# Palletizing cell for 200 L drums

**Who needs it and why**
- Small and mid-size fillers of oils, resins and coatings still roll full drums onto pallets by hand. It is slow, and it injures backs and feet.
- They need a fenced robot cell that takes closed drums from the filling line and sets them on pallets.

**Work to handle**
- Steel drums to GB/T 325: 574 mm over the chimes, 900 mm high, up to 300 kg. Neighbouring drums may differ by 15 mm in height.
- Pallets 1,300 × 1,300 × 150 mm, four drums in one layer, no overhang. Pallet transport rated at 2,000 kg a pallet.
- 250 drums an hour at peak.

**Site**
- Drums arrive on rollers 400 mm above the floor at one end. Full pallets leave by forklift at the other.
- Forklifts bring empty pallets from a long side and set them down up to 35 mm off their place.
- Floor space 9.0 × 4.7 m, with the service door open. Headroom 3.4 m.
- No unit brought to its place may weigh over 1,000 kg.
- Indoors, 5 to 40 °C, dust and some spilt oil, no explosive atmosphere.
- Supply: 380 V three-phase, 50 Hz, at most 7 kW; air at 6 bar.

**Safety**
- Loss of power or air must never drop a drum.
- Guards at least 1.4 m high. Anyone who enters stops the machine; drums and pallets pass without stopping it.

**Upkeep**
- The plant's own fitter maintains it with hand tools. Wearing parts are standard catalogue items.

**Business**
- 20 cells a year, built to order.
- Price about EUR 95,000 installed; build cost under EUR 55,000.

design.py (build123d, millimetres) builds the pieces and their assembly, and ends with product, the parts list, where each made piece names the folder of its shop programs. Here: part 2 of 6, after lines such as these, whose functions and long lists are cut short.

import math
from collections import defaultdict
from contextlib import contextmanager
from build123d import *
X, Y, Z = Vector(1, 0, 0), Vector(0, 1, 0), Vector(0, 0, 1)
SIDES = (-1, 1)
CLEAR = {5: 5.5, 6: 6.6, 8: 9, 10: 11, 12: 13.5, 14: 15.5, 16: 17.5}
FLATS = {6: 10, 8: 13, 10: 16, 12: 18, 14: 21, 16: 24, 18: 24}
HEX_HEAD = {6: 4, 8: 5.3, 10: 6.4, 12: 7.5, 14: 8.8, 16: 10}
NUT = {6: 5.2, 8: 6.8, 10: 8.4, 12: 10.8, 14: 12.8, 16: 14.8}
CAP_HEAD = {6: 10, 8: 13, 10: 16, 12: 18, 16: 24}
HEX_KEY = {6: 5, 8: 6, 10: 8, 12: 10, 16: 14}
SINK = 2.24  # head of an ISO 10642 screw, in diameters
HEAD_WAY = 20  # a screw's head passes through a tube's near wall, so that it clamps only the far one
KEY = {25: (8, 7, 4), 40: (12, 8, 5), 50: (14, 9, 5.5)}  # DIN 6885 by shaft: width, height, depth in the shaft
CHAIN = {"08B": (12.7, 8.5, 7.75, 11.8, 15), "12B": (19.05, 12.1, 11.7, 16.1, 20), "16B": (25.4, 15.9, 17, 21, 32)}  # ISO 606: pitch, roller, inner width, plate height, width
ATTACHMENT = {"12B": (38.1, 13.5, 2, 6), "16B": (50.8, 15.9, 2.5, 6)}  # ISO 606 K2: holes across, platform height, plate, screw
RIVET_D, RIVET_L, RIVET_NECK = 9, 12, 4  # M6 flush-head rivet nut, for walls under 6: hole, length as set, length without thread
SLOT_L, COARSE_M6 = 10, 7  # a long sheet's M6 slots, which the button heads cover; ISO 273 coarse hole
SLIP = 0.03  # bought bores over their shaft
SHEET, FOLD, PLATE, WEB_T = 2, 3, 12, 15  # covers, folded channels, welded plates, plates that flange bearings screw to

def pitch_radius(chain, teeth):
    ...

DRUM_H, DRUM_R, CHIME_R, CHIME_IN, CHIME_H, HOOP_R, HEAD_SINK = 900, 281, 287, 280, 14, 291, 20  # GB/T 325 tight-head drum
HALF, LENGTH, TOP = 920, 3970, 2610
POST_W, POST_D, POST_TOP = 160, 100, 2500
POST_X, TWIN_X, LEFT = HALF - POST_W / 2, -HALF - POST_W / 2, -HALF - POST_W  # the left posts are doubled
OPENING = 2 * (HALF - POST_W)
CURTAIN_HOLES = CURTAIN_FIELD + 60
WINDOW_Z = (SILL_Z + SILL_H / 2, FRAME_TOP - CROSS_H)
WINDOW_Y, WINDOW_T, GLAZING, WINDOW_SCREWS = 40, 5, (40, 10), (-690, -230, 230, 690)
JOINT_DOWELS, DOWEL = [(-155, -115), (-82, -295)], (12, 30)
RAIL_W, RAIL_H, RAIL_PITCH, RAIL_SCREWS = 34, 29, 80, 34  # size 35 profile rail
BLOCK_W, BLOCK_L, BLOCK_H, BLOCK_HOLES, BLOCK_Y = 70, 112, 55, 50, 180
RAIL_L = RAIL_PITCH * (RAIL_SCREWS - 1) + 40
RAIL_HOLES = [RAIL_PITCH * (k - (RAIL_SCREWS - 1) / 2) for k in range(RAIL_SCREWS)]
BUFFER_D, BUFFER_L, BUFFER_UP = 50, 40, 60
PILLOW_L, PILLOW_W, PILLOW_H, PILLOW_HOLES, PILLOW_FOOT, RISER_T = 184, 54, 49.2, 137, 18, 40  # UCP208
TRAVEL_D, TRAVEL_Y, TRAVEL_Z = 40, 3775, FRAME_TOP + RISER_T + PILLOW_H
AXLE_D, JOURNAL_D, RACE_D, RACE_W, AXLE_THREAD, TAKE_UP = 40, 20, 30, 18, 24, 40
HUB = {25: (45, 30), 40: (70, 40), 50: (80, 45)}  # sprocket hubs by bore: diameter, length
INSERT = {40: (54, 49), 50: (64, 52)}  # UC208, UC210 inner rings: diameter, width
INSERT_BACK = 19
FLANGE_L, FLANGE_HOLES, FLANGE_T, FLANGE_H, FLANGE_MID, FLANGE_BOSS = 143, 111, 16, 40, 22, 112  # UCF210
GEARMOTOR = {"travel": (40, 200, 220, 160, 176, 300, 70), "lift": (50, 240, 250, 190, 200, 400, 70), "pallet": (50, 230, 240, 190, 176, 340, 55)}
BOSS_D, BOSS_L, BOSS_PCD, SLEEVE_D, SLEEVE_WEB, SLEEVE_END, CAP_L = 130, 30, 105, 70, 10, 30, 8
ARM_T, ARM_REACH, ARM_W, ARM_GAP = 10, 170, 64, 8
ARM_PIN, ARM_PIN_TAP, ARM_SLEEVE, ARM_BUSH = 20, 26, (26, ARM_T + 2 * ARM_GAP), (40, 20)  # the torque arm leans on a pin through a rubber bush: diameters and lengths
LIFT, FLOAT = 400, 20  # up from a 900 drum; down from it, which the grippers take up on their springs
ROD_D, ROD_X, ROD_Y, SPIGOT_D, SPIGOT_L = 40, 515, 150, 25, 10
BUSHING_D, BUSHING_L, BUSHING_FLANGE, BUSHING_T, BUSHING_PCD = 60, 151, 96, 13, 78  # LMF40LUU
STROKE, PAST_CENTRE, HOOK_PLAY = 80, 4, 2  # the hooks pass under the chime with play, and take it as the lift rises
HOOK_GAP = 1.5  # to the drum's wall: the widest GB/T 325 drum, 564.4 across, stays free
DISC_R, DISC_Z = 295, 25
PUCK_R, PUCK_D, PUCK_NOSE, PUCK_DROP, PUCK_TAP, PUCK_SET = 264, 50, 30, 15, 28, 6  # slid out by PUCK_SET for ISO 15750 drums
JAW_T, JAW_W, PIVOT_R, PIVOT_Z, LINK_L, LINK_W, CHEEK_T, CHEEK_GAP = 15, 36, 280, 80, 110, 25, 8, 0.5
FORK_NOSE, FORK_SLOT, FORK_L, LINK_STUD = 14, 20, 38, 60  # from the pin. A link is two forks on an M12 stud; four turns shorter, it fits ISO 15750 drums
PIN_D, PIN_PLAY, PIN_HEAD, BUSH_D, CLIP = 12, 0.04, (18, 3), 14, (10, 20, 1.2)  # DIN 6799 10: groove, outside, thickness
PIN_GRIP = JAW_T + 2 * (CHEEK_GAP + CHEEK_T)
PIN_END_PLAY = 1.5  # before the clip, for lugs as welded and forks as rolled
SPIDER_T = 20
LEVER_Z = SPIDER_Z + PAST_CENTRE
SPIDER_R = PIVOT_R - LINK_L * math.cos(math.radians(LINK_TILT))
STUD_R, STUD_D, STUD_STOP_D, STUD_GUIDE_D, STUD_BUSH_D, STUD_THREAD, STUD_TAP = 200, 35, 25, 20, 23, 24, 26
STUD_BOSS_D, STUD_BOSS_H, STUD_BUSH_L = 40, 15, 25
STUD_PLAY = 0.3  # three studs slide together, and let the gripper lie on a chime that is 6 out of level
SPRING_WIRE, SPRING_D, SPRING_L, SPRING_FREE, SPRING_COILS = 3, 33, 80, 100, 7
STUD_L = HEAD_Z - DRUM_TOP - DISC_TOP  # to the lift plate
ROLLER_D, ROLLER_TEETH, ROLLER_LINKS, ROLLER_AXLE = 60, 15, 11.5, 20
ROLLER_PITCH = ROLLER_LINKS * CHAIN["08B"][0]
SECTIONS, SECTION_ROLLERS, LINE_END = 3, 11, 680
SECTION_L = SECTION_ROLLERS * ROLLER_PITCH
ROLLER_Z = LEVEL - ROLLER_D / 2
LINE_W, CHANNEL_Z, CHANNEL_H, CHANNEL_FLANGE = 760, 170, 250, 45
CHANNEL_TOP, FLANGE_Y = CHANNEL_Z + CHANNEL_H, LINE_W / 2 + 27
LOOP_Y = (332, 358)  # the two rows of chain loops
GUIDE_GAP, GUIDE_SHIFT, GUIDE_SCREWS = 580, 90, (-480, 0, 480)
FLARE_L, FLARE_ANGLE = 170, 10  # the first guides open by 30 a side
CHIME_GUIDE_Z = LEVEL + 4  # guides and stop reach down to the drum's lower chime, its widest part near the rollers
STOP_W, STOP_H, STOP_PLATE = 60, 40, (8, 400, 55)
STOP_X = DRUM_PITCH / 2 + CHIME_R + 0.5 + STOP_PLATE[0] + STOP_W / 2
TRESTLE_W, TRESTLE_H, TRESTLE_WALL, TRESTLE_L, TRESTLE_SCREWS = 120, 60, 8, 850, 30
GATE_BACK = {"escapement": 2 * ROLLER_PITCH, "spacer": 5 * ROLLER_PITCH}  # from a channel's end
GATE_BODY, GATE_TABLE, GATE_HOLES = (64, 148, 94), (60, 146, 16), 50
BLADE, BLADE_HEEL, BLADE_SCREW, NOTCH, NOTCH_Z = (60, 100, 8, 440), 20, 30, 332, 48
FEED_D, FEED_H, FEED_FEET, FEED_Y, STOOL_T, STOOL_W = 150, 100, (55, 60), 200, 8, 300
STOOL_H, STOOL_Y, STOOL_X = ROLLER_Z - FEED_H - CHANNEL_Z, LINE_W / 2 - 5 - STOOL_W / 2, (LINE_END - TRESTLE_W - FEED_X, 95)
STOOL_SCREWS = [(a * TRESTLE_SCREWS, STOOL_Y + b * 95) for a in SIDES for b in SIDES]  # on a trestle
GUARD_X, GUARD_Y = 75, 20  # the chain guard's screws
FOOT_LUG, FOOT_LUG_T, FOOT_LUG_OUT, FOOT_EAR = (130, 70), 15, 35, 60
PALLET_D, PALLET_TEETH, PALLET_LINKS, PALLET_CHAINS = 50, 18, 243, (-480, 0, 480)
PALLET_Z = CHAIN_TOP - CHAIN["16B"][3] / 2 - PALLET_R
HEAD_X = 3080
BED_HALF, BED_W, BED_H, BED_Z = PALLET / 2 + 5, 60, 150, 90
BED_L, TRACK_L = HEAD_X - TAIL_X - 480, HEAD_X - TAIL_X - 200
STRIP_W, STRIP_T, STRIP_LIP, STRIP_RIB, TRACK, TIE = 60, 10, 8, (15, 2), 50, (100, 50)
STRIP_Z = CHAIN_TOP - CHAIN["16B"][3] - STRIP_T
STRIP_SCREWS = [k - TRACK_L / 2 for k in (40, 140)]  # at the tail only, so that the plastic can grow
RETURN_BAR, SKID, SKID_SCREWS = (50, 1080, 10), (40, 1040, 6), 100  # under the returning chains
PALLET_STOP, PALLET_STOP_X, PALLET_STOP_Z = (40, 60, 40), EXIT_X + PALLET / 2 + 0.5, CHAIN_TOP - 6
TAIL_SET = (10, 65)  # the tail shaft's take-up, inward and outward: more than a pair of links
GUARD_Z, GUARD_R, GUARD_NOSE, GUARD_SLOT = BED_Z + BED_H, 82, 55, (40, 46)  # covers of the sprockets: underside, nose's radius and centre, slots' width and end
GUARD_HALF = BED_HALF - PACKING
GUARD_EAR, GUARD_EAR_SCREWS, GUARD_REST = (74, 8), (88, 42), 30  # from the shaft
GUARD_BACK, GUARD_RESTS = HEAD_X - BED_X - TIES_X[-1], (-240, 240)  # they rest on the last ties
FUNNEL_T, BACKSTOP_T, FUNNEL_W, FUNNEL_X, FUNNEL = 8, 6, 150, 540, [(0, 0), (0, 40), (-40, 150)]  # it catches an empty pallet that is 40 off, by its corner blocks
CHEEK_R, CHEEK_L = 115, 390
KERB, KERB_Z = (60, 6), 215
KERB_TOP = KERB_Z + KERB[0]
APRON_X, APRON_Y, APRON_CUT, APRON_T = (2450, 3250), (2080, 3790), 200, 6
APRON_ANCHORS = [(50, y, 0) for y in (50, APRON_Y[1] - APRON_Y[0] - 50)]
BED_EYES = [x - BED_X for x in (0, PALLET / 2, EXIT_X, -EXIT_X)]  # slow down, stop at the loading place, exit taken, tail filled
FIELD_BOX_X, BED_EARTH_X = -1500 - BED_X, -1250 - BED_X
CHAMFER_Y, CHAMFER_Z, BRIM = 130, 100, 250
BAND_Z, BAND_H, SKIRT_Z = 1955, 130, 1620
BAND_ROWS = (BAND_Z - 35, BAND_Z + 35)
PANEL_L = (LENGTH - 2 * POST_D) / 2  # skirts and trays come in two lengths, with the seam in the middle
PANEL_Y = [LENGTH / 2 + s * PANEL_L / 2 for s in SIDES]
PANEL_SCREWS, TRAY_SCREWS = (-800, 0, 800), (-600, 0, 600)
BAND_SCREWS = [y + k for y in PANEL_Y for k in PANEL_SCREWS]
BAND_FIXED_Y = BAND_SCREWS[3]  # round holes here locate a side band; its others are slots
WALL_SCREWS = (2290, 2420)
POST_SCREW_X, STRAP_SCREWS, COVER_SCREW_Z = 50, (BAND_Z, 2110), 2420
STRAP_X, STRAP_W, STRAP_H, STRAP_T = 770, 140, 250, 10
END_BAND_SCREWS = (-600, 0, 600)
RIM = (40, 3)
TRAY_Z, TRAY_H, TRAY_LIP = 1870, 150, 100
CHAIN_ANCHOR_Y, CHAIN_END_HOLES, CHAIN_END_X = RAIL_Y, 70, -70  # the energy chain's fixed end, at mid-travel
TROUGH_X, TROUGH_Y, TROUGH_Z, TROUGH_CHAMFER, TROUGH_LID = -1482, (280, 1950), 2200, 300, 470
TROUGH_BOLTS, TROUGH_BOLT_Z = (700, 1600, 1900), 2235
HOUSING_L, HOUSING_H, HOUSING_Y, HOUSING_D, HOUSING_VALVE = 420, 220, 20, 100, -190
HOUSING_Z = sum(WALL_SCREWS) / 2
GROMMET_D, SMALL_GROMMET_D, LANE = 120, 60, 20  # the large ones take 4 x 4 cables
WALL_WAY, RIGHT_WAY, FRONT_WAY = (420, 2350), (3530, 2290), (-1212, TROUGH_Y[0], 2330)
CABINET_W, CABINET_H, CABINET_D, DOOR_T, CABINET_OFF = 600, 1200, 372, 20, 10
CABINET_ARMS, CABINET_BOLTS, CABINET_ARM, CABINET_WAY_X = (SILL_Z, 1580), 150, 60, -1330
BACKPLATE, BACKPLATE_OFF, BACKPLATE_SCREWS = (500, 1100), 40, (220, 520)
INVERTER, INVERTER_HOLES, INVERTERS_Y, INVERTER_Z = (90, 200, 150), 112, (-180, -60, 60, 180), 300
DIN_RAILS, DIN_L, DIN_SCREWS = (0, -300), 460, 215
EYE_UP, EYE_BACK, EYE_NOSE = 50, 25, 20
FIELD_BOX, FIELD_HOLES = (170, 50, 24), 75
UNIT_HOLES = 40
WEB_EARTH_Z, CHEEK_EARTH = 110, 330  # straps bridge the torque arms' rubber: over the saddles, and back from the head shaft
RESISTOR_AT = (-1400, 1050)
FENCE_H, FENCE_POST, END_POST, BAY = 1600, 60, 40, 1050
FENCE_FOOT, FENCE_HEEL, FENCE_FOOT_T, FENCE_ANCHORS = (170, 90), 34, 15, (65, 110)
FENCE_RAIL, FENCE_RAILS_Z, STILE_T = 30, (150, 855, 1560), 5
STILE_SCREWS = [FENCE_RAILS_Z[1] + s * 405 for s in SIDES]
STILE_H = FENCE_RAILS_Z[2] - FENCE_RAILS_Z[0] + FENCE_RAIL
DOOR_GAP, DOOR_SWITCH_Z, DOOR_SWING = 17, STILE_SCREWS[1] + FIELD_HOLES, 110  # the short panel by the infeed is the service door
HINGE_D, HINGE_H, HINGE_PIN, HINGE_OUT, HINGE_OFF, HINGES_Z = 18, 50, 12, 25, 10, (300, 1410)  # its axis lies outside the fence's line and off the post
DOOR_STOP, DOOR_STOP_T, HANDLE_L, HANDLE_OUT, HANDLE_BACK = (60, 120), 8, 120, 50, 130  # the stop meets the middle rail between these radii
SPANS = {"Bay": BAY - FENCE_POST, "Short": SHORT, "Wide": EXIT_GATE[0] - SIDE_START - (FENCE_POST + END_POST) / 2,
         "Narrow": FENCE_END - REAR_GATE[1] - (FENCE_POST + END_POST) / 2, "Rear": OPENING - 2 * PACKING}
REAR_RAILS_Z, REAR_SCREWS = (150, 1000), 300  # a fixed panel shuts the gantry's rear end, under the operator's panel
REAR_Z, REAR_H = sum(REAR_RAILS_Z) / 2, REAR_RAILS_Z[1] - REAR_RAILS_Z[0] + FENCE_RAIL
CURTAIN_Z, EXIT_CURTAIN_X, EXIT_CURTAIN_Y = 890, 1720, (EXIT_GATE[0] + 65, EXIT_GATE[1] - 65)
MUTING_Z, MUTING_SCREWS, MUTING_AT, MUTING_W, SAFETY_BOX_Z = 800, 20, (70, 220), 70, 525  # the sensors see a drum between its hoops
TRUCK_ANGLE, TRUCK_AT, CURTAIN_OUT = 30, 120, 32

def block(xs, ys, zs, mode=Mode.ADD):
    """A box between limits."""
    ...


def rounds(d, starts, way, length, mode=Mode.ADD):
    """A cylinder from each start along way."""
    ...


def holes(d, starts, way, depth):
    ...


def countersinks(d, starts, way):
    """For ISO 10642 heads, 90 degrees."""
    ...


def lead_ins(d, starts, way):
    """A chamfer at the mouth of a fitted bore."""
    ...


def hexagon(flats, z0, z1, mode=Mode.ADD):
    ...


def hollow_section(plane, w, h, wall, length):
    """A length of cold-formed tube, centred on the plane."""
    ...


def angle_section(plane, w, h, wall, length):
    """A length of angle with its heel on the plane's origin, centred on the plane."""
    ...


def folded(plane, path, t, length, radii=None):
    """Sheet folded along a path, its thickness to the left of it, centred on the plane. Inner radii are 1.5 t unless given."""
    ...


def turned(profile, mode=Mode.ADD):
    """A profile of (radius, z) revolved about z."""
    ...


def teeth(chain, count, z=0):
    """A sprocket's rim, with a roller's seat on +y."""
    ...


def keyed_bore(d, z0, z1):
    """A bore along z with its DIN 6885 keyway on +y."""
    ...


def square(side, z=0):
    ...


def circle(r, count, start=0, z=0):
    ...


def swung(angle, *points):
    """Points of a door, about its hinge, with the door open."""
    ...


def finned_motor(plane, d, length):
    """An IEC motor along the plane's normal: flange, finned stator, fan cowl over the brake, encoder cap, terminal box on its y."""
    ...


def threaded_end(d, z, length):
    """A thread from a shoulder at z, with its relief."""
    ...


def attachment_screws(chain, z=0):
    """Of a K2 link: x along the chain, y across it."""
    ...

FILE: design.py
def make_jaw():
    """Origin at the pivot, which lies inside the hook's grip: the drum's weight shuts it."""
    lever, w = LEVER_Z - PIVOT_Z, JAW_W / 2
    ledge, tip, throat = -PIVOT_Z - CHIME_H - HOOK_PLAY, DRUM_R + HOOK_GAP - PIVOT_R, CHIME_R + 4 - PIVOT_R
    with BuildPart() as part:
        with BuildSketch(Plane.XZ) as sketch:
            Polygon((-w, 0), (throat, ledge + 40), (throat, ledge), (tip, ledge), (tip, ledge - 10), (throat + 8, ledge - 24), (throat + 24, ledge - 24), (throat + 24, ledge + 50), (w, 0), align=None)
            fillet(sketch.vertices().sort_by_distance((throat, ledge))[0], 2)
            fillet(sketch.vertices().group_by(Axis.Y)[0], 5)
            SlotCenterPoint((0, lever / 2), (0, lever), JAW_W)
            with Locations((0, 0), (0, lever)):
                Circle(BUSH_D / 2, mode=Mode.SUBTRACT)
        extrude(amount=JAW_T / 2, both=True)
        lead_ins(BUSH_D, [(0, JAW_T / 2, z) for z in (0, lever)], -Y)
    return part.part


def make_link():
    """A fork, open toward +x; origin at its pin."""
    slot = JAW_T / 2 + CHEEK_GAP
    with BuildPart() as part:
        block((-FORK_L, FORK_NOSE), (-PIN_GRIP / 2, PIN_GRIP / 2), (-LINK_W / 2, LINK_W / 2))
        block((-FORK_SLOT, FORK_NOSE), (-slot, slot), (-LINK_W / 2, LINK_W / 2), Mode.SUBTRACT)
        holes(PIN_D, [(0, -PIN_GRIP / 2, 0)], Y, PIN_GRIP)
        lead_ins(PIN_D, [(0, -PIN_GRIP / 2, 0)], Y)
        holes(12, [(-FORK_L, 0, 0)], X, FORK_L - FORK_SLOT)
    return part.part


def make_spider():
    with BuildPart() as part:
        with BuildSketch() as sketch:
            Circle(36)
            with PolarLocations(0, 3):
                Polygon((0, -24), (SPIDER_R - 35, -JAW_T / 2), (SPIDER_R + 14, -JAW_T / 2), (SPIDER_R + 14, JAW_T / 2), (SPIDER_R - 35, JAW_T / 2), (0, 24), align=None)
            Circle(CLEAR[12] / 2, mode=Mode.SUBTRACT)
        extrude(amount=SPIDER_T / 2, both=True)
        for eye in map(Vector, circle(SPIDER_R, 3)):
            way = eye.normalized().cross(Z)
            holes(BUSH_D, [eye - way * (JAW_T / 2)], way, JAW_T)
            lead_ins(BUSH_D, [eye - way * (JAW_T / 2)], way)
    return part.part


def pin_profile():
    """From under its head; the groove takes a DIN 6799 10 clip."""
    r, head, groove = (PIN_D - PIN_PLAY) / 2, PIN_HEAD[0] / 2, PIN_GRIP + PIN_END_PLAY
    return [(0, -PIN_HEAD[1]), (head, -PIN_HEAD[1]), (head, 0), (r, 0), (r, groove), (CLIP[0] / 2, groove), (CLIP[0] / 2, groove + 1.3), (r, groove + 1.3), (r, groove + 3.5), (r - 0.5, groove + 4), (0, groove + 4)]


def make_pivot_pin():
    """Bought hardened and ground, with its head and groove."""
    with BuildPart() as part:
        turned(pin_profile())
    return part.part


def puck_profile():
    """The flange bears on the chime; the nose leads it in, and keeps it over all three hooks."""
    return [(0, -PUCK_DROP), (PUCK_NOSE / 2 - 8, -PUCK_DROP), (PUCK_NOSE / 2, -3), (PUCK_NOSE / 2, 0), (PUCK_D / 2 - 0.5, 0), (PUCK_D / 2 - 0.5, DISC_Z), (0, DISC_Z)]


def make_centring_pad():
    with BuildPart() as part:
        turned(puck_profile())
        holes(10, [(0, 0, DISC_Z)], -Z, PUCK_TAP)
    return part.part


def stud_profile():
    """Spring seat, the shoulder that ends the float, the journal, the thread."""
    seat, stop, top = STUD_L - SPRING_L, STUD_L - FLOAT, STUD_L + PLATE + STUD_BOSS_H
    r, s, g = STUD_D / 2, STUD_STOP_D / 2, (STUD_GUIDE_D - STUD_PLAY) / 2
    return [(0, 0), (r, 0), (r, seat), (s, seat), (s, stop), (g, stop), (g, top - 0.5), (g - 0.5, top), *threaded_end(12, top, STUD_THREAD)]


def make_hanger_stud():
    with BuildPart() as part:
        turned(stud_profile())
        holes(12, [(0, 0, 0)], Z, STUD_TAP)
    return part.part


def make_float_spring():
    with BuildPart() as part:
        with BuildSketch():
            Circle(SPRING_D / 2)
            Circle(SPRING_D / 2 - SPRING_WIRE, mode=Mode.SUBTRACT)
        extrude(amount=SPRING_L)
    return part.part


# ================================================================ drum conveyor
def make_roller_channel():
    """Origin at the foot of its inner face; the flanges point to +y."""
    y = FLANGE_Y - LINE_W / 2
    ends = [TRESTLE_SCREWS, 3 * TRESTLE_SCREWS] + [back + s * TRESTLE_SCREWS for back in GATE_BACK.values() for s in SIDES]
    with BuildPart() as part:
        folded(Plane.YZ, [(CHANNEL_FLANGE, CHANNEL_H), (0, CHANNEL_H), (0, 0), (CHANNEL_FLANGE, 0)], FOLD, SECTION_L - 2)
        holes(CLEAR[10], [(ROLLER_PITCH * (k - (SECTION_ROLLERS - 1) / 2), 0, ROLLER_Z - CHANNEL_Z) for k in range(SECTION_ROLLERS)], Y, FOLD)
        holes(CLEAR[8], [(s * (SECTION_L / 2 - k), y, 0) for s in SIDES for k in ends], Z, FOLD)
        holes(RIVET_D, [(x, y, CHANNEL_H) for x in GUIDE_SCREWS], -Z, FOLD)
        holes(CLEAR[8], [(s * (SECTION_L / 2 - LINE_END + STOP_X), y, CHANNEL_H) for s in SIDES], -Z, FOLD)
    return part.part


def make_side_guide():
    """Origin in its guiding face, level with the channel's top. It covers the chain loops too; with two sets of slots it serves either side."""
    width = (LINE_W - GUIDE_GAP) / 2 + CHANNEL_FLANGE
    with BuildPart() as part:
        folded(Plane.YZ, [(width, FOLD), (0, FOLD), (0, CHIME_GUIDE_Z - CHANNEL_TOP)], FOLD, SECTION_L - 2)
        with BuildSketch():
            with Locations([(x + s * GUIDE_SHIFT, FLANGE_Y - GUIDE_GAP / 2) for x in GUIDE_SCREWS for s in SIDES]):
                SlotCenterToCenter(10, CLEAR[6], rotation=90)
        extrude(amount=FOLD, mode=Mode.SUBTRACT)
    return part.part


def make_far_entry_guide():
    """A side guide whose -x end opens out, and steers a drum in."""
    width, half, bend = (LINE_W - GUIDE_GAP) / 2 + CHANNEL_FLANGE, SECTION_L / 2 - 1, 2.5 * FOLD
    knee, lip = FLARE_L - half, [(2 * bend, FOLD), (0, FOLD), (0, CHIME_GUIDE_Z - CHANNEL_TOP)]
    with BuildPart() as part:
        with BuildSketch():
            Polygon((-half, width), (-half, bend + FLARE_L * math.tan(math.radians(FLARE_ANGLE))), (knee, bend), (half, bend), (half, width), align=None)
            with Locations([(x + GUIDE_SHIFT, FLANGE_Y - GUIDE_GAP / 2) for x in GUIDE_SCREWS]):
                SlotCenterToCenter(10, CLEAR[6], rotation=90, mode=Mode.SUBTRACT)
        extrude(amount=FOLD)
        folded(Plane.YZ.offset((knee + half + 1) / 2), lip, FOLD, half - knee - 1)
        folded(Plane(Pos(knee, bend) * Rot(0, 0, -FLARE_ANGLE) * Pos(-FLARE_L / 2 - 1, -bend) * Plane.YZ.location), lip, FOLD, FLARE_L)
    return part.part


def make_near_entry_guide():
    return mirror(make_far_entry_guide(), Plane.XZ)


def make_drum_stop():
    with BuildPart() as part:
        hollow_section(Plane.XZ.shift_origin((0, 0, STOP_H / 2)), STOP_W, STOP_H, 4, TRESTLE_L)
        holes(CLEAR[8], [(0, s * FLANGE_Y, 0) for s in SIDES], Z, 4)
        holes(HEAD_WAY, [(0, s * FLANGE_Y, STOP_H) for s in SIDES], -Z, 4)
    return part.part


def make_stop_plate():
    """Origin under its face."""
    with BuildPart() as part:
        Box(*STOP_PLATE, align=(Align.MIN, Align.CENTER, Align.MIN))
    return part.part


def make_trestle():
    """Origin on its top. All six have the holes for a gate and for the motor's stool."""
    with BuildPart() as part:
        hollow_section(Plane.XZ.shift_origin((0, 0, -TRESTLE_H / 2)), TRESTLE_W, TRESTLE_H, TRESTLE_WALL, TRESTLE_L)
        holes(8, [(a * TRESTLE_SCREWS, b * FLANGE_Y, 0) for a in SIDES for b in SIDES] + [(x, y, 0) for x, y in STOOL_SCREWS], -Z, TRESTLE_WALL)
        holes(CLEAR[10], [(0, s * GATE_HOLES, 0) for s in SIDES], -Z, TRESTLE_WALL)
        holes(HEAD_WAY, [(0, s * GATE_HOLES, -TRESTLE_H) for s in SIDES], Z, TRESTLE_WALL)
    return part.part


def make_foot_lug():
    """Origin under its thread."""
    with BuildPart() as part:
        with BuildSketch():
            with Locations((-FOOT_LUG_OUT, 0)):
                RectangleRounded(*FOOT_LUG, 10, align=(Align.MIN, Align.CENTER))
            Circle(8, mode=Mode.SUBTRACT)
        extrude(amount=FOOT_LUG_T)
    return part.part


def feed_feet():
    return [(a * FEED_FEET[0], FEED_Y + b * FEED_FEET[1], 0) for a in SIDES for b in SIDES]


def make_motor_stool():
    """A length of tube, stiff in the chain's pull. Origin level with the trestle's top, under the motor's axis."""
    screws = [(STOOL_X[0] + TRESTLE_W / 2 + x, y) for x, y in STOOL_SCREWS]
    with BuildPart() as part:
        hollow_section(Plane((sum(STOOL_X) / 2, STOOL_Y, STOOL_H / 2), x_dir=Y, z_dir=X), STOOL_W, STOOL_H, STOOL_T, STOOL_X[1] - STOOL_X[0])
        holes(CLEAR[8], [(x, y, 0) for x, y in screws], Z, STOOL_T)
        holes(HEAD_WAY, [(x, y, STOOL_H) for x, y in screws], -Z, STOOL_T)
        holes(8, [(x, y, STOOL_H) for x, y, _ in feed_feet()], -Z, STOOL_T)
        holes(6, [(GUARD_X, LOOP_Y[0] + s * GUARD_Y, STOOL_H) for s in SIDES], -Z, STOOL_T)
    return part.part


def make_chain_guard():
    """Over the motor's sprocket; origin on the stool."""
    with BuildPart() as part:
        folded(Plane.XZ, [(-75, FEED_H + 48), (52, FEED_H + 48), (52, 0), (90, 0)], SHEET, 70)
        holes(CLEAR[6], [(GUARD_X, s * GUARD_Y, 0) for s in SIDES], Z, SHEET)
    return part.part


def make_gate_blade():
    """A fork, whose horns rise in the hollows between two drums that touch. Origin under its heel, which faces the queue."""
    w, h, t, length = BLADE
    with BuildPart() as part:
        folded(Plane.XZ, [(0, h), (0, 0), (w, 0)], t, length)
        with BuildSketch(Plane.YZ), Locations((0, NOTCH_Z)):
            RectangleRounded(NOTCH, h, 8, align=(Align.CENTER, Align.MIN))
        extrude(amount=t, mode=Mode.SUBTRACT)
        holes(CLEAR[8], [(BLADE_SCREW, s * GATE_HOLES, 0) for s in SIDES], Z, t)
    return part.part


# ================================================================ pallet conveyor
def make_bed_beam():
    """Origin under its middle; the field box and the earth screw on the other."""
    with BuildPart() as part:
        hollow_section(Plane.YZ.shift_origin((0, 0, BED_H / 2)), BED_W, BED_H, 4, BED_L)
        holes(RIVET_D, [(x, BED_W / 2, BED_H - 45) for x in BED_EYES], -Y, 4)
        holes(RIVET_D, [(x, -BED_W / 2, 60) for x in (FIELD_BOX_X - FIELD_HOLES, FIELD_BOX_X + FIELD_HOLES, BED_EARTH_X)], Y, 4)
    return part.part


def make_bed_tie():
    with BuildPart() as part:
        hollow_section(Plane.XZ, *TIE, 5, 2 * (BED_HALF - BED_W))
    return part.part


def make_chain_track():
    with BuildPart() as part:
        hollow_section(Plane.YZ, TRACK, TRACK, 3, TRACK_L)
        holes(RIVET_D, [(x, 0, TRACK / 2) for x in STRIP_SCREWS], -Z, 3)
    return part.part


def mirrored(half):
    return [*half, *[(-x, z) for x, z in half[::-1]]]


def strip_section():
    """Its lips straddle the track, its rib runs between the chain's plates."""
    inner, rib = (TRACK + 1) / 2, STRIP_RIB[0] / 2
    return mirrored([(inner, 0), (inner, -STRIP_LIP), (STRIP_W / 2, -STRIP_LIP), (STRIP_W / 2, STRIP_T), (rib, STRIP_T), (rib, STRIP_T + STRIP_RIB[1])])


def make_wear_strip():
    with BuildPart() as part:
        with BuildSketch(Plane.YZ):
            Polygon(*strip_section(), align=None)
        extrude(amount=TRACK_L / 2, both=True)
        holes(CLEAR[6], [(x, 0, 0) for x in STRIP_SCREWS], Z, STRIP_T + STRIP_RIB[1])
        countersinks(6, [(x, 0, STRIP_T + STRIP_RIB[1]) for x in STRIP_SCREWS], -Z)
    return part.part


def make_return_bar():
    """Origin on its top."""
    with BuildPart() as part:
        Box(*RETURN_BAR, align=(Align.CENTER, Align.CENTER, Align.MAX))
        holes(6, [(0, s * SKID_SCREWS, 0) for s in SIDES], -Z, RETURN_BAR[2])
    return part.part


def make_return_skid():
    """Flat bar. The chain's plates are round about their pins, so that a sagging link rides up its edge."""
    with BuildPart() as part:
        Box(*SKID, align=(Align.CENTER, Align.CENTER, Align.MIN))
        holes(CLEAR[6], [(0, s * SKID_SCREWS, 0) for s in SIDES], Z, SKID[2])
        countersinks(6, [(0, s * SKID_SCREWS, SKID[2]) for s in SIDES], -Z)
    return part.part


def make_pallet_kerb():
    with BuildPart() as part:
        Box(BED_L - 340, KERB[1], KERB[0])
    return part.part


def funnel(length, t):
    """Its guiding face looks along +y."""
    with BuildPart() as part:
        folded(Plane.YZ, FUNNEL, t, length)
    return part.part


def make_pallet_guide():
    """Four stand on the kerbs at the tail, clear of the forks."""
    return funnel(FUNNEL_W, FUNNEL_T)


def make_backstop():
    """It sets the empty pallet one index before the loading place."""
    return funnel(2 * (BED_HALF + WEB_T), BACKSTOP_T)


def ear_screws(y, shift=0):
    """Of a sprocket guard, from the shaft."""
    return [(GUARD_EAR_SCREWS[0] + shift, y, s * GUARD_EAR_SCREWS[1]) for s in SIDES]


def make_head_cheek():
    """Round at the shaft, with a notch that lets it in from the end. Its ear carries the pallet's stop."""
    with BuildPart() as part:
        with BuildSketch(Plane.XZ):
            Circle(CHEEK_R)
            Polygon((0, -CHEEK_R), (0, CHEEK_R), (-170, 70), (-CHEEK_L, 62), (-CHEEK_L, -62), (-170, -80), align=None)
            SlotCenterPoint((CHEEK_R / 2, 0), (-TAKE_UP / 2, 0), PALLET_D + 6, mode=Mode.SUBTRACT)
            with Locations((0, CHEEK_R)):
                Rectangle(PALLET_STOP_X + PALLET_STOP[0] + FOLD - HEAD_X, 60, align=(Align.MIN, Align.MAX))
            with GridLocations(FLANGE_HOLES, FLANGE_HOLES, 2, 2):
                Circle(7, mode=Mode.SUBTRACT)
            with Locations((-ARM_REACH, 0)):
                Circle(ARM_PIN / 2 + 0.05, mode=Mode.SUBTRACT)
        extrude(amount=WEB_T / 2, both=True)
        holes(CLEAR[6], ear_screws(-WEB_T / 2), Y, WEB_T)
        holes(6, [(-CHEEK_EARTH, -WEB_T / 2, 0)], Y, WEB_T)
    return part.part


def make_tail_cheek():
    """Its top runs on from the kerb; the bearing slides in two long slots."""
    top, end = KERB_TOP - PALLET_Z, CHEEK_R + TAIL_SET[1]
    with BuildPart() as part:
        with BuildSketch(Plane.XZ) as sketch:
            Polygon((-CHEEK_L, top), (-CHEEK_L, -62), (-FLANGE_L, -95), (end, -95), (end, top), align=None)
            fillet(sketch.vertices(), 8)
            SlotCenterPoint((end / 2, 0), (-TAIL_SET[0], 0), PALLET_D + 6, mode=Mode.SUBTRACT)
            with Locations([((TAIL_SET[1] - TAIL_SET[0]) / 2, s * FLANGE_HOLES / 2) for s in SIDES]):
                SlotCenterToCenter(FLANGE_HOLES + sum(TAIL_SET), CLEAR[14], mode=Mode.SUBTRACT)
        extrude(amount=WEB_T / 2, both=True)
        holes(CLEAR[6], ear_screws(-WEB_T / 2, TAIL_SET[1]), Y, WEB_T)
    return part.part


def make_pallet_stop():
    with BuildPart() as part:
        Box(*PALLET_STOP, align=(Align.MIN, Align.CENTER, Align.MIN))
    return part.part


def sprocket_guard(shift):
    """A deck just under the chains' tops, 4 from their sides, that rolls down round the sprockets. Origin at the shaft; shift leaves room for its take-up."""
    top, nose, back = GUARD_Z - PALLET_Z, GUARD_NOSE + shift, -GUARD_BACK - GUARD_REST / 2
    with BuildPart() as part:
        with BuildSketch(Plane.XZ):
            with Locations((nose, top - GUARD_R)):
                Circle(GUARD_R + FOLD)
                Circle(GUARD_R, mode=Mode.SUBTRACT)
                Rectangle(2 * GUARD_R, 3 * GUARD_R, align=(Align.MAX, Align.CENTER), mode=Mode.SUBTRACT)
            with Locations((back, top)):
                Rectangle(nose - back, FOLD, align=Align.MIN)
        extrude(amount=GUARD_HALF, both=True)
        for y in PALLET_CHAINS:
            block((back, GUARD_SLOT[1] + shift), (y - GUARD_SLOT[0] / 2, y + GUARD_SLOT[0] / 2), (top, top + FOLD), Mode.SUBTRACT)
        holes(CLEAR[6], [(-GUARD_BACK, y, top) for y in GUARD_RESTS], Z, FOLD)
    return part.part


def make_end_guard():
    return sprocket_guard(0)


def make_tail_guard():
    return sprocket_guard(TAIL_SET[1])


def make_guard_ear():
    """It shuts an end of a guard's nose, and screws to the cheek. Origin at the shaft."""
    edge, t = GUARD_EAR
    with BuildPart() as part:
        with BuildSketch(Plane.XZ):
            with Locations((GUARD_NOSE, GUARD_Z - PALLET_Z - GUARD_R)):
                Circle(GUARD_R)
            with Locations((edge, 0)):
                Rectangle(2 * GUARD_R, 3 * GUARD_R, align=(Align.MAX, Align.CENTER), mode=Mode.SUBTRACT)
        extrude(amount=t / 2, both=True)
        holes(6, ear_screws(-t / 2), Y, t)
    return part.part


def make_guard_rest():
    """Origin on its top."""
    with BuildPart() as part:
        Box(GUARD_REST, GUARD_REST, GUARD_Z - STRIP_Z + TRACK, align=(Align.CENTER, Align.CENTER, Align.MAX))
        holes(6, [(0, 0, 0)], -Z, 16)
    return part.part


def make_apron():
    """The floor plate at the forklift's end."""
    w, d = APRON_X[1] - APRON_X[0], APRON_Y[1] - APRON_Y[0]
    with BuildPart() as part:
        with BuildSketch() as sketch:
            Rectangle(w, d, align=Align.MIN)
            chamfer(sketch.vertices().sort_by_distance((w, 0))[0], APRON_CUT)
            with Locations(APRON_ANCHORS):
                Circle(CLEAR[10] / 2, mode=Mode.SUBTRACT)
        extrude(amount=APRON_T)
    return part.part

# ================================================================ hood
def side_wall(way_at, way_d, screws=(), notches=()):
    """Origin at the front end, on the floor's level; a hole for cables, more screws, and notches up from its lower edge. The rear post's screws locate it."""
    with BuildPart() as part:
        with BuildSketch(Plane.YZ):
            Polygon((0, BAND_Z), (LENGTH, BAND_Z), (LENGTH, TOP - CHAMFER_Z), (LENGTH - CHAMFER_Y, TOP), (CHAMFER_Y, TOP), (0, TOP - CHAMFER_Z), align=None)
            with Locations([(LENGTH - POST_D / 2, z) for z in WALL_SCREWS] + list(screws)):
                Circle(CLEAR[6] / 2, mode=Mode.SUBTRACT)
            with Locations([(y, BAND_ROWS[1]) for y in BAND_SCREWS] + [(POST_D / 2, z) for z in WALL_SCREWS]):
                SlotOverall(SLOT_L, CLEAR[6], mode=Mode.SUBTRACT)
            with Locations(way_at):
                Circle(way_d / 2, mode=Mode.SUBTRACT)
            for y, width in notches:
                SlotCenterPoint((y, BAND_Z), (y, TRAVEL_Z), width, mode=Mode.SUBTRACT)
        extrude(amount=SHEET)
    return part.part


def make_right_wall():
    """It lifts off over the travel shaft and the torque pin."""
    return side_wall(RIGHT_WAY, SMALL_GROMMET_D, notches=[(TRAVEL_Y, TRAVEL_D + 8), (TRAVEL_Y - ARM_REACH, ARM_BUSH[0] + 4)])


def make_left_wall():
    return side_wall(WALL_WAY, GROMMET_D, [(y, TROUGH_BOLT_Z) for y in TROUGH_BOLTS])


def make_wall_rim():
    with BuildPart() as part:
        angle_section(Plane.XZ, RIM[0], RIM[0], RIM[1], LENGTH - 2 * BRIM - 4)
    return part.part


def make_end_cover():
    """Origin at the front face, on the floor's level, in the middle of the hood's width."""
    with BuildPart() as part:
        folded(Plane.YZ, [(0, BAND_Z - BAND_H / 2), (0, TOP - CHAMFER_Z), (CHAMFER_Y, TOP), (BRIM, TOP)], SHEET, HALF - LEFT + 2 * SHEET)
        middle = (HALF + LEFT) / 2
        screws = [(x, BAND_Z) for x in END_BAND_SCREWS] + [(s * (POST_X - POST_SCREW_X), z) for s in SIDES for z in STRAP_SCREWS]
        screws += [(x, z) for x in (POST_X + POST_SCREW_X, TWIN_X - POST_SCREW_X) for z in (BAND_Z, COVER_SCREW_Z)] + [(-POST_X - POST_SCREW_X, BAND_Z)]
        holes(CLEAR[6], sorted({(s * (x - middle), 0, z) for x, z in screws for s in SIDES}), -Y, SHEET)
    return part.part


def make_cover_strap():
    """Origin at its lower screw."""
    off = STRAP_X - POST_X + POST_SCREW_X
    with BuildPart() as part:
        with BuildSketch(Plane.XZ):
            with Locations((off, -BAND_H / 2)):
                RectangleRounded(STRAP_W, STRAP_H, 6, align=(Align.CENTER, Align.MIN))
            with Locations([(0, z - BAND_Z) for z in STRAP_SCREWS]):
                Circle(CLEAR[6] / 2, mode=Mode.SUBTRACT)
        extrude(amount=STRAP_T / 2, both=True)
    return part.part


def band(x0, x1, screws, slots=()):
    """A cover strip over the seam between hood and skirt."""
    with BuildPart() as part:
        with BuildSketch(Plane.XZ):
            with Locations((x0, 0)):
                Rectangle(x1 - x0, BAND_H, align=(Align.MIN, Align.CENTER))
            with Locations(screws):
                Circle(CLEAR[6] / 2, mode=Mode.SUBTRACT)
            if slots:
                with Locations(slots):
                    SlotOverall(SLOT_L, CLEAR[6], mode=Mode.SUBTRACT)
        extrude(amount=SHEET / 2, both=True)
    return part.part


def make_side_band():
    rows = [z - BAND_Z for z in BAND_ROWS]
    return band(-2 * SHEET, LENGTH + 2 * SHEET, [(BAND_FIXED_Y, z) for z in rows], [(y, z) for y in BAND_SCREWS if y != BAND_FIXED_Y for z in rows])


def make_middle_band():
    return band(-STRAP_X + STRAP_W / 2 + 1, STRAP_X - STRAP_W / 2 - 1, [(x, 0) for x in END_BAND_SCREWS])


def make_left_band():
    return band(LEFT - SHEET, -STRAP_X - STRAP_W / 2 - 1, [(TWIN_X - POST_SCREW_X, 0), (-POST_X - POST_SCREW_X, 0)])


def make_right_band():
    return band(STRAP_X + STRAP_W / 2 + 1, HALF + SHEET, [(POST_X + POST_SCREW_X, 0)])


def make_skirt():
    """Origin at the foot of its inner face; the hem points to -x. Its middle screw locates it."""
    (front, middle, rear), z = PANEL_SCREWS, BAND_ROWS[0] - SKIRT_Z
    with BuildPart() as part:
        folded(Plane.XZ, [(0, BAND_Z - SKIRT_Z - 1), (0, SHEET), (-20, SHEET)], SHEET, PANEL_L - 3)
        holes(CLEAR[6], [(0, middle, z)], X, SHEET)
        with BuildSketch(Plane.YZ):
            with Locations((front, z), (rear, z)):
                SlotOverall(SLOT_L, CLEAR[6])
        extrude(amount=SHEET, mode=Mode.SUBTRACT)
    return part.part


def make_cable_tray():
    """Origin under its inner edge. It guides the energy chain and carries the left wall."""
    with BuildPart() as part:
        folded(Plane.XZ, [(-POST_W, TRAY_H), (-POST_W, 0), (0, 0), (0, TRAY_LIP)], FOLD, PANEL_L - 3)
        holes(RIVET_D, [(-POST_W, y, z - TRAY_Z) for y in PANEL_SCREWS for z in BAND_ROWS], X, FOLD)
        holes(CLEAR[6], [(0, y, BAND_Z - TRAY_Z) for y in TRAY_SCREWS], -X, FOLD)
        holes(RIVET_D, [(CHAIN_END_X + x, CHAIN_ANCHOR_Y - PANEL_Y[1] + y, 0) for x, y, _ in square(CHAIN_END_HOLES)], Z, FOLD)
    return part.part


def make_window():
    """Its holes leave room for the plastic to grow."""
    h = WINDOW_Z[1] - WINDOW_Z[0]
    with BuildPart() as part:
        with BuildSketch():
            RectangleRounded(OPENING - 12, h - 8, 6)
            with Locations([(x, s * (h - GLAZING[0]) / 2) for x in WINDOW_SCREWS for s in SIDES]):
                Circle(4.5, mode=Mode.SUBTRACT)
        extrude(amount=WINDOW_T)
    return part.part


def make_trough():
    """On the cabinet's top; origin under its outer front corner."""
    width, length, height = LEFT - SHEET - TROUGH_X, TROUGH_Y[1] - TROUGH_Y[0], TOP - TROUGH_Z
    with BuildPart() as part:
        folded(Plane.XZ.offset(-length / 2), [(0, height), (0, 0), (width, 0), (width, 55)], SHEET, length)
        with BuildSketch(Plane.YZ):
            Polygon((0, height - CHAMFER_Z), (TROUGH_CHAMFER, height), (0, height), align=None)
        extrude(amount=SHEET, mode=Mode.SUBTRACT)
        holes(GROMMET_D + 40, [(CABINET_WAY_X - TROUGH_X, CABINET_W / 2, 0)], Z, SHEET)
        holes(CLEAR[6], [(width, y - TROUGH_Y[0], TROUGH_BOLT_Z - TROUGH_Z) for y in TROUGH_BOLTS], -X, SHEET)
        holes(CLEAR[6], [(RESISTOR_AT[0] - TROUGH_X, RESISTOR_AT[1] - TROUGH_Y[0] + s * UNIT_HOLES, 0) for s in SIDES], Z, SHEET)
    return part.part


def make_trough_front():
    width, height = LEFT - SHEET - TROUGH_X, TOP - TROUGH_Z
    with BuildPart() as part:
        folded(Plane.YZ.offset(width / 2), [(0, 0), (0, height - CHAMFER_Z), (TROUGH_CHAMFER, height), (TROUGH_LID, height)], SHEET, width)
        holes(SMALL_GROMMET_D, [(FRONT_WAY[0] - TROUGH_X, 0, FRONT_WAY[2] - TROUGH_Z)], -Y, SHEET)
    return part.part


def make_housing_rim():
    """The round-ended valve housing; origin on the wall."""
    r = HOUSING_H / 2
    with BuildPart() as part:
        with BuildSketch(Plane.XZ) as sketch:
            for inset, mode in ((0, Mode.ADD), (SHEET, Mode.SUBTRACT)):
                with BuildLine():
                    FilletPolyline((r - HOUSING_L, r - inset), (-inset, r - inset), (-inset, inset - r), (r - HOUSING_L, inset - r), radius=2.5 * SHEET - inset)
                    ThreePointArc((r - HOUSING_L, inset - r), (inset - HOUSING_L, 0), (r - HOUSING_L, r - inset))
                make_face(mode=mode)
            Rectangle(10, 80, mode=Mode.SUBTRACT)
        extrude(amount=-HOUSING_D)
        holes(CLEAR[6], [(0, POST_D / 2 - HOUSING_Y, z - HOUSING_Z) for z in WALL_SCREWS], -X, SHEET)
        holes(CLEAR[6], [(HOUSING_VALVE + s * UNIT_HOLES, HOUSING_D / 2, -r) for s in SIDES], Z, SHEET)
    return part.part


def make_housing_face():
    r = HOUSING_H / 2
    with BuildPart() as part:
        with BuildSketch(Plane.XZ):
            Rectangle(HOUSING_L - r, HOUSING_H, align=(Align.MAX, Align.CENTER))
            with Locations((r - HOUSING_L, 0)):
                Circle(r)
        extrude(amount=SHEET)
    return part.part


def backplate_nuts():
    return [(x, INVERTER_Z + s * INVERTER_HOLES) for x in INVERTERS_Y for s in SIDES] + [(s * DIN_SCREWS, y) for y in DIN_RAILS for s in SIDES]


def make_backplate():
    """It carries the cabinet's modules on its +z face, and hangs on its two upper holes."""
    x, y = BACKPLATE_SCREWS
    with BuildPart() as part:
        with BuildSketch():
            RectangleRounded(*BACKPLATE, 10)
            with Locations([(s * x, y) for s in SIDES]):
                Circle(COARSE_M6 / 2, mode=Mode.SUBTRACT)
            with Locations([(s * x, -y) for s in SIDES]):
                SlotOverall(SLOT_L, COARSE_M6, rotation=90, mode=Mode.SUBTRACT)
            with Locations(backplate_nuts()):
                Circle(RIVET_D / 2, mode=Mode.SUBTRACT)
        extrude(amount=FOLD)
    return part.part


def make_sensor_bracket():
    """Origin under its screw; an M18 sensor looks along +x."""
    with BuildPart() as part:
        folded(Plane.XZ, [(-12, 0), (EYE_BACK + FOLD, 0), (EYE_BACK + FOLD, EYE_UP + 20)], FOLD, 36)
        holes(CLEAR[6], [(0, 0, 0)], Z, FOLD)
        holes(18, [(EYE_BACK, 0, EYE_UP)], X, FOLD)
    return part.part


def make_curtain_bracket():
    """Origin under its screw; the light curtain looks along -x."""
    with BuildPart() as part:
        folded(Plane.XZ, [(-12, 0), (EYE_BACK + FOLD, 0), (EYE_BACK + FOLD, CURTAIN_OUT + 18)], FOLD, 36)
        holes(CLEAR[6], [(0, 0, 0)], Z, FOLD)
        holes(6, [(EYE_BACK, 0, CURTAIN_OUT)], X, FOLD)
    return part.part


def arm_screws(z):
    return [(0, s * MUTING_SCREWS, z) for s in SIDES]


def make_muting_arm():
    """Origin between its screws; two M18 sensors look along +x."""
    with BuildPart() as part:
        folded(Plane.XZ, [(-12, 0), (EYE_BACK + FOLD, 0), (EYE_BACK + FOLD, MUTING_AT[1] + 25)], FOLD, MUTING_W)
        holes(CLEAR[6], arm_screws(0), Z, FOLD)
        holes(18, [(EYE_BACK, 0, z) for z in MUTING_AT], X, FOLD)
    return part.part


def truck_seat(reach):
    """A point on the back of a truck bracket's wing, and the way that its sensor looks."""
    wing = X.rotate(Axis.Y, -TRUCK_ANGLE)
    return X * EYE_BACK + wing * reach, wing.cross(Y)


def make_truck_bracket():
    """Origin between its screws; its sensor looks out and across the forklift's lane."""
    (seat, way), (tip, _) = truck_seat(TRUCK_AT), truck_seat(TRUCK_AT + 25)
    with BuildPart() as part:
        folded(Plane.XZ, [(-12, 0), (EYE_BACK, 0), (tip.X, tip.Z)], FOLD, MUTING_W)
        holes(CLEAR[6], arm_screws(0), Z, FOLD)
        holes(18, [seat], way, FOLD)
    return part.part


# ================================================================ fence
def fence_upright(size, front=(), back=(), sides=()):
    """From z = 0 on its foot; drilled on all four faces, so that it serves in a run and at a corner. More holes on +x, on -x and on the sides."""
    length = FENCE_H - FENCE_FOOT_T - 3
    with BuildPart() as part:
        hollow_section(Plane.XY.offset(length / 2), size, size, 3, length)
        for way, extra in ((X, front), (Y, sides), (-X, back), (-Y, sides)):
            holes(RIVET_D, [way * (size / 2) + Z * (z - FENCE_FOOT_T) for z in (*STILE_SCREWS, *extra)], -way, 3)
    return part.part


def opening_upright(size):
    """A light curtain on one side; safety box, muting arm and stop button or door switch on the other two faces."""
    devices = [SAFETY_BOX_Z + FIELD_HOLES, MUTING_Z - MUTING_SCREWS, MUTING_Z + MUTING_SCREWS, DOOR_SWITCH_Z + FIELD_HOLES]
    return fence_upright(size, devices, devices, [CURTAIN_Z + s * CURTAIN_HOLES / 2 for s in SIDES])


def make_gate_post():
    return opening_upright(FENCE_POST)


def make_curtain_post():
    return opening_upright(END_POST)


def make_fence_post():
    """One more hole takes a stop button."""
    return fence_upright(FENCE_POST, [DOOR_SWITCH_Z + FIELD_HOLES])


def make_fence_end_post():
    return fence_upright(END_POST)


def make_fence_foot():
    """It points into the cell, along +x."""
    with BuildPart() as part:
        with BuildSketch():
            with Locations((-FENCE_HEEL, 0)):
                RectangleRounded(*FENCE_FOOT, 8, align=(Align.MIN, Align.CENTER))
            with Locations([(x, 0) for x in FENCE_ANCHORS]):
                Circle(7.5, mode=Mode.SUBTRACT)
        extrude(amount=FENCE_FOOT_T)
    return part.part


def fence_rail(span):
    with BuildPart() as part:
        hollow_section(Plane.YZ, FENCE_RAIL, FENCE_RAIL, 1.5, span - 2 * STILE_T)
    return part.part


def make_bay_rail():
    return fence_rail(SPANS["Bay"])


def make_short_rail():
    return fence_rail(SPANS["Short"])


def make_wide_rail():
    return fence_rail(SPANS["Wide"])


def make_narrow_rail():
    return fence_rail(SPANS["Narrow"])


def make_rear_rail():
    return fence_rail(SPANS["Rear"])


def stile(height, screws):
    with BuildPart() as part:
        Box(STILE_T, FENCE_RAIL, height)
        holes(CLEAR[6], [(-STILE_T / 2, 0, z) for z in screws], X, STILE_T)
    return part.part


def make_stile():
    return stile(STILE_H, [z - FENCE_RAILS_Z[1] for z in STILE_SCREWS])


def make_rear_stile():
    return stile(REAR_H, [s * REAR_SCREWS for s in SIDES])


def make_door_stop():
    """Origin on the door's axis; its root is welded to the post."""
    face, root = HINGE_OUT - FENCE_RAIL / 2, HINGE_OUT - FENCE_POST / 2
    edge = swung(DOOR_SWING, (face, DOOR_STOP[0]), (face, DOOR_STOP[1]), (face - 20, DOOR_STOP[1]))
    with BuildPart() as part:
        with BuildSketch() as sketch:
            Polygon((root, -HINGE_OFF - 8), *edge, (root, 8 - HINGE_OFF - FENCE_POST), align=None)
            fillet(sketch.vertices().sort_by(Axis.X)[:2], 5)
        extrude(amount=DOOR_STOP_T / 2, both=True)
    return part.part


# ================================================================ bought: fasteners
def make_hex_bolt(d, length):
    with BuildPart() as part:
        hexagon(FLATS[d], 0, HEX_HEAD[d])
        rounds(d, [(0, 0, 0)], -Z, length)
    return part.part


def make_cap_screw(d, length):
    with BuildPart() as part:
        rounds(CAP_HEAD[d], [(0, 0, 0)], Z, d)
        rounds(d, [(0, 0, 0)], -Z, length)
        hexagon(HEX_KEY[d], 0.45 * d, d, Mode.SUBTRACT)
    return part.part


def make_button_screw(d, length):
    with BuildPart() as part:
        turned([(0, -length), (d / 2, -length), (d / 2, 0), (0.875 * d, 0), (0.875 * d, 0.08 * d), (0.75 * d, 0.28 * d), (0.4 * d, 0.55 * d), (0, 0.55 * d)])
        hexagon(HEX_KEY[d] - 1, 0.2 * d, d, Mode.SUBTRACT)
    return part.part


def make_countersunk_screw(d, length):
    with BuildPart() as part:
        turned([(0, -length), (d / 2, -length), (d / 2, (1 - SINK) * d / 2), (SINK * d / 2, 0), (0, 0)])
        hexagon(HEX_KEY[d] - 1, -0.35 * d, 0, Mode.SUBTRACT)
    return part.part


def make_set_screw(d, length):
    with BuildPart() as part:
        rounds(d, [(0, 0, 0)], -Z, length)
        hexagon(d / 2, -3, 0, Mode.SUBTRACT)
    return part.part


def make_nut(d, insert=0):
    with BuildPart() as part:
        hexagon(FLATS[d], 0, NUT[d])
        rounds(0.9 * FLATS[d], [(0, 0, 0)], Z, NUT[d] + insert)
        holes(d, [(0, 0, 0)], Z, NUT[d] + insert)
    return part.part


def make_ring(bore, outside, length):
    """A washer or a plain bush. Wrapped bushes are sold 0.05 over their H7 seat, and are drawn as pressed in"""
    with BuildPart() as part:
        rounds(outside, [(0, 0, 0)], Z, length)
        holes(bore, [(0, 0, 0)], Z, length)
    return part.part


def make_rivet_nut():
    """Flush at z = 0. The bulge that setting raises behind the wall is left out"""
    with BuildPart() as part:
        turned([(3.5, 0), (3.5, -RIVET_NECK), (3, -RIVET_NECK), (3, -RIVET_L), (RIVET_D / 2, -RIVET_L), (RIVET_D / 2, 0)])
    return part.part


def make_dowel():
    """m6 in two reamed holes; it locates, and the bolts carry."""
    d, length = DOWEL
    with BuildPart() as part:
        turned([(0, 0), (0.4 * d, 0), (d / 2, 0.1 * d), (d / 2, length - 0.1 * d), (0.4 * d, length), (0, length)])
    return part.part


def make_clip():
    groove, outside, t = CLIP
    with BuildPart() as part:
        with BuildSketch():
            Circle(outside / 2)
            Circle(groove / 2, mode=Mode.SUBTRACT)
            Rectangle(outside, 0.85 * groove, align=(Align.MIN, Align.CENTER), mode=Mode.SUBTRACT)
        extrude(amount=t)
    return part.part


def make_anchor(d, grip):
    """Stud, washer and nut. What is in the concrete is left out"""
    with BuildPart() as part:
        rounds(d, [(0, 0, 0)], Z, grip + 1.5 * d)
        rounds(1.9 * d, [(0, 0, grip)], Z, 2)
        hexagon(FLATS[d], grip + 2, grip + 2 + NUT[d])
    return part.part


def make_key(d, length):
    """On +y of a shaft along z."""
    w, h, depth = KEY[d]
    with BuildPart() as part:
        with BuildSketch(Plane((0, d / 2 - depth, 0), x_dir=Z, z_dir=Y)):
            SlotOverall(length - 0.2, w - 0.02)
        extrude(amount=h)
    return part.part


# ================================================================ bought: guides, bearings, chains
def rail_section(play):
    w = RAIL_W / 2 + play
    half = [(w, 0), (w, 8), (w - 5, 12), (w - 5, 18 - play), (w, 22 - play), (w, RAIL_H + play)]
    with BuildSketch(Plane.XZ) as sketch:
        Polygon(*mirrored(half), align=None)
    return sketch.sketch


def make_rail():
    with BuildPart() as part:
        extrude(rail_section(0), amount=RAIL_L / 2, both=True)
        holes(CLEAR[8], [(0, y, 0) for y in RAIL_HOLES], Z, RAIL_H)
        holes(14, [(0, y, RAIL_H) for y in RAIL_HOLES], -Z, 12)
    return part.part


def make_guide_block():
    """Origin on the rail's foot; end caps with wipers at both ends."""
    with BuildPart() as part:
        block((-BLOCK_W / 2, BLOCK_W / 2), (-40, 40), (8, BLOCK_H))
        block((-BLOCK_W / 2 + 1, BLOCK_W / 2 - 1), (-BLOCK_L / 2, BLOCK_L / 2), (8, BLOCK_H - 2))
        extrude(rail_section(0.04), amount=BLOCK_L, both=True, mode=Mode.SUBTRACT)
        holes(8, square(BLOCK_HOLES, BLOCK_H), -Z, 12)
    return part.part


def make_buffer():
    with BuildPart() as part:
        turned([(0, -10), (5, -10), (5, 0), (BUFFER_D / 2, 0), (BUFFER_D / 2, BUFFER_L - 6), (BUFFER_D / 2 - 6, BUFFER_L), (0, BUFFER_L)])
    return part.part


def make_ball_bushing():
    """Its flange stands on z = 0."""
    with BuildPart() as part:
        rounds(BUSHING_FLANGE, [(0, 0, 0)], Z, BUSHING_T)
        rounds(BUSHING_D, [(0, 0, BUSHING_T)], -Z, BUSHING_L)
        holes(ROD_D + SLIP, [(0, 0, BUSHING_T)], -Z, BUSHING_L)
        holes(CLEAR[8], circle(BUSHING_PCD / 2, 4, 45), Z, BUSHING_T)
        holes(14, circle(BUSHING_PCD / 2, 4, 45, BUSHING_T), -Z, 8)
    return part.part


def make_pillow_block():
    """The shaft along z, the foot toward +y."""
    with BuildPart() as part:
        rounds(2 * PILLOW_H - 1, [(0, 0, -18)], Z, 36)
        block((-PILLOW_L / 2, PILLOW_L / 2), (PILLOW_H - PILLOW_FOOT, PILLOW_H), (-PILLOW_W / 2, PILLOW_W / 2))
        block((-46, 46), (0, PILLOW_H), (-14, 14))
        holes(INSERT[40][0] + 0.1, [(0, 0, -30)], Z, 60)
        holes(17, [(s * PILLOW_HOLES / 2, PILLOW_H, 0) for s in SIDES], -Y, PILLOW_FOOT)
    return part.part


def make_flange_bearing():
    """Origin at the balls' plane; its face lies toward -z."""
    with BuildPart() as part:
        with BuildSketch(Plane.XY.offset(-FLANGE_MID)):
            RectangleRounded(FLANGE_L, FLANGE_L, 16)
        extrude(amount=FLANGE_T)
        rounds(FLANGE_BOSS, [(0, 0, -FLANGE_MID)], Z, FLANGE_H)
        holes(INSERT[50][0] + 0.1, [(0, 0, -FLANGE_MID)], Z, FLANGE_H)
        holes(16, square(FLANGE_HOLES, -FLANGE_MID), Z, FLANGE_T)
    return part.part


def insert_screw(d):
    return INSERT[d][1] - INSERT_BACK - 6


def make_inner_ring(d):
    with BuildPart() as part:
        rounds(INSERT[d][0], [(0, 0, -INSERT_BACK)], Z, INSERT[d][1])
        holes(d + SLIP, [(0, 0, -INSERT_BACK)], Z, INSERT[d][1])
        holes(8, [(0, 0, insert_screw(d))], X, d)
    return part.part


def hub_screw(d):
    return HUB[d][1] - 15


def make_sprocket(chain, count, d):
    """Finished bore, keyway and set screw; the hub toward +z."""
    with BuildPart() as part:
        teeth(chain, count)
        rounds(HUB[d][0], [(0, 0, 0)], Z, HUB[d][1] - 5)
        keyed_bore(d, -10, HUB[d][1])
        holes(8, [(0, 0, hub_screw(d))], X, d)
    return part.part


def make_idler(chain, count):
    with BuildPart() as part:
        teeth(chain, count)
        rounds(52, [(0, 0, -8)], Z, 16)
        holes(RACE_D + 0.1, [(0, 0, -10)], Z, 20)
    return part.part


def make_chain(chain, count, links):
    """A closed loop from a sprocket at the origin to one on +x. Side plates drawn as one band"""
    pitch, roller, inner, plate, width = CHAIN[chain]
    r, run = pitch_radius(chain, count), links * pitch
    rollers = []
    for k in range(round(2 * links + count)):
        back, s = divmod(k, links + count / 2)
        turn = 2 * math.pi * max(s - links, 0) / count
        x, y = min(s, links) * pitch + r * math.sin(turn), r * math.cos(turn)
        rollers.append((run - x, -y) if back else (x, y))
    with BuildPart() as part:
        with BuildSketch(Plane.XY.offset(inner / 2), Plane.XY.offset(-width / 2)):
            SlotCenterPoint((run / 2, 0), (run, 0), 2 * r + plate)
            SlotCenterPoint((run / 2, 0), (run, 0), 2 * r - plate, mode=Mode.SUBTRACT)
        extrude(amount=(width - inner) / 2)
        rounds(roller, [(x, y, -inner / 2) for x, y in rollers], Z, inner)
    return part.part


def make_attachment(chain):
    """One bent outer plate of a K2 link, on +y of a chain along x; its platform faces +z. Its pins are left to the chain"""
    pitch, _, _, plate, width = CHAIN[chain]
    across, height, t, screw = ATTACHMENT[chain]
    with BuildPart() as part:
        block((1 - pitch, pitch - 1), (width / 2, width / 2 + t), (-plate / 2, height))
        block((1 - pitch, pitch - 1), (width / 2, across / 2 + 1.3 * screw), (height - t, height))
        holes(CLEAR[screw], attachment_screws(chain), Z, height)
    return part.part


def make_roller():
    """Along z; sealed bearings in both ends. The twin sprocket at +z turns the tube by friction, which slips under a stopped drum. Drawn as one"""
    start, end = -LINE_W / 2 + 4, LOOP_Y[0] - 14
    with BuildPart() as part:
        rounds(ROLLER_D, [(0, 0, start)], Z, end - start)
        rounds(42, [(0, 0, end)], Z, -start - end)
        for z in LOOP_Y:
            teeth("08B", ROLLER_TEETH, z)
        holes(ROLLER_D - 5, [(0, 0, start + 20)], Z, end - start - 30)
        holes(ROLLER_AXLE + 0.1, [(0, 0, start)], Z, LINE_W)
    return part.part


def make_roller_axle():
    with BuildPart() as part:
        rounds(ROLLER_AXLE, [(0, 0, -LINE_W / 2)], Z, LINE_W)
        for s in SIDES:
            holes(10, [(0, 0, s * LINE_W / 2)], Z * -s, 22)
    return part.part


def make_levelling_foot():
    """Its ear, on +x, takes an anchor."""
    with BuildPart() as part:
        turned([(0, 0), (40, 0), (40, 8), (14, 20), (8, 20), (8, 140), (0, 140)])
        hexagon(FLATS[16], 20, 32)
        with BuildSketch():
            SlotCenterPoint((FOOT_EAR / 2, 0), (FOOT_EAR, 0), 36)
        extrude(amount=APRON_T)
        holes(CLEAR[10], [(FOOT_EAR, 0, 0)], Z, APRON_T)
    return part.part


# ================================================================ bought: drives
def gearbox_screws():
    return circle(BOSS_PCD / 2, 4)


def make_gearmotor(name):
    """Its face on z = 0, the hollow shaft along z, the motor along +x."""
    _, length, height, width, d, motor, offset = GEARMOTOR[name]
    with BuildPart() as part:
        with BuildSketch(Plane.XY.offset(BOSS_L)):
            RectangleRounded(length, height, 25)
        extrude(amount=width)
        with Locations([(0, 0, BOSS_L + width * k / 6) for k in range(1, 6)]), Locations((-length / 2, 0, 0)):
            Box(16, height - 70, 12, mode=Mode.SUBTRACT)
        rounds(BOSS_D, [(0, 0, 0)], Z, BOSS_L + width + CAP_L)
        finned_motor(Plane((length / 2, -offset, BOSS_L + width / 2), x_dir=(0, 0, 1 if name == "lift" else -1), z_dir=X), d, motor)
        holes(SLEEVE_D + 0.1, [(0, 0, 0)], Z, BOSS_L + width + CAP_L)
        holes(8, gearbox_screws(), Z, 16)
    return part.part


def make_hollow_shaft(name):
    """With its fixing washer, which a screw clamps on the shaft's end."""
    bore, end = GEARMOTOR[name][0], BOSS_L + GEARMOTOR[name][3]
    with BuildPart() as part:
        rounds(SLEEVE_D, [(0, 0, 1)], Z, end - 2)
        keyed_bore(bore, 0, end - SLEEVE_END)
        holes(CLEAR[16], [(0, 0, 0)], Z, end)
        holes(bore, [(0, 0, end)], -Z, SLEEVE_END - SLEEVE_WEB)
    return part.part
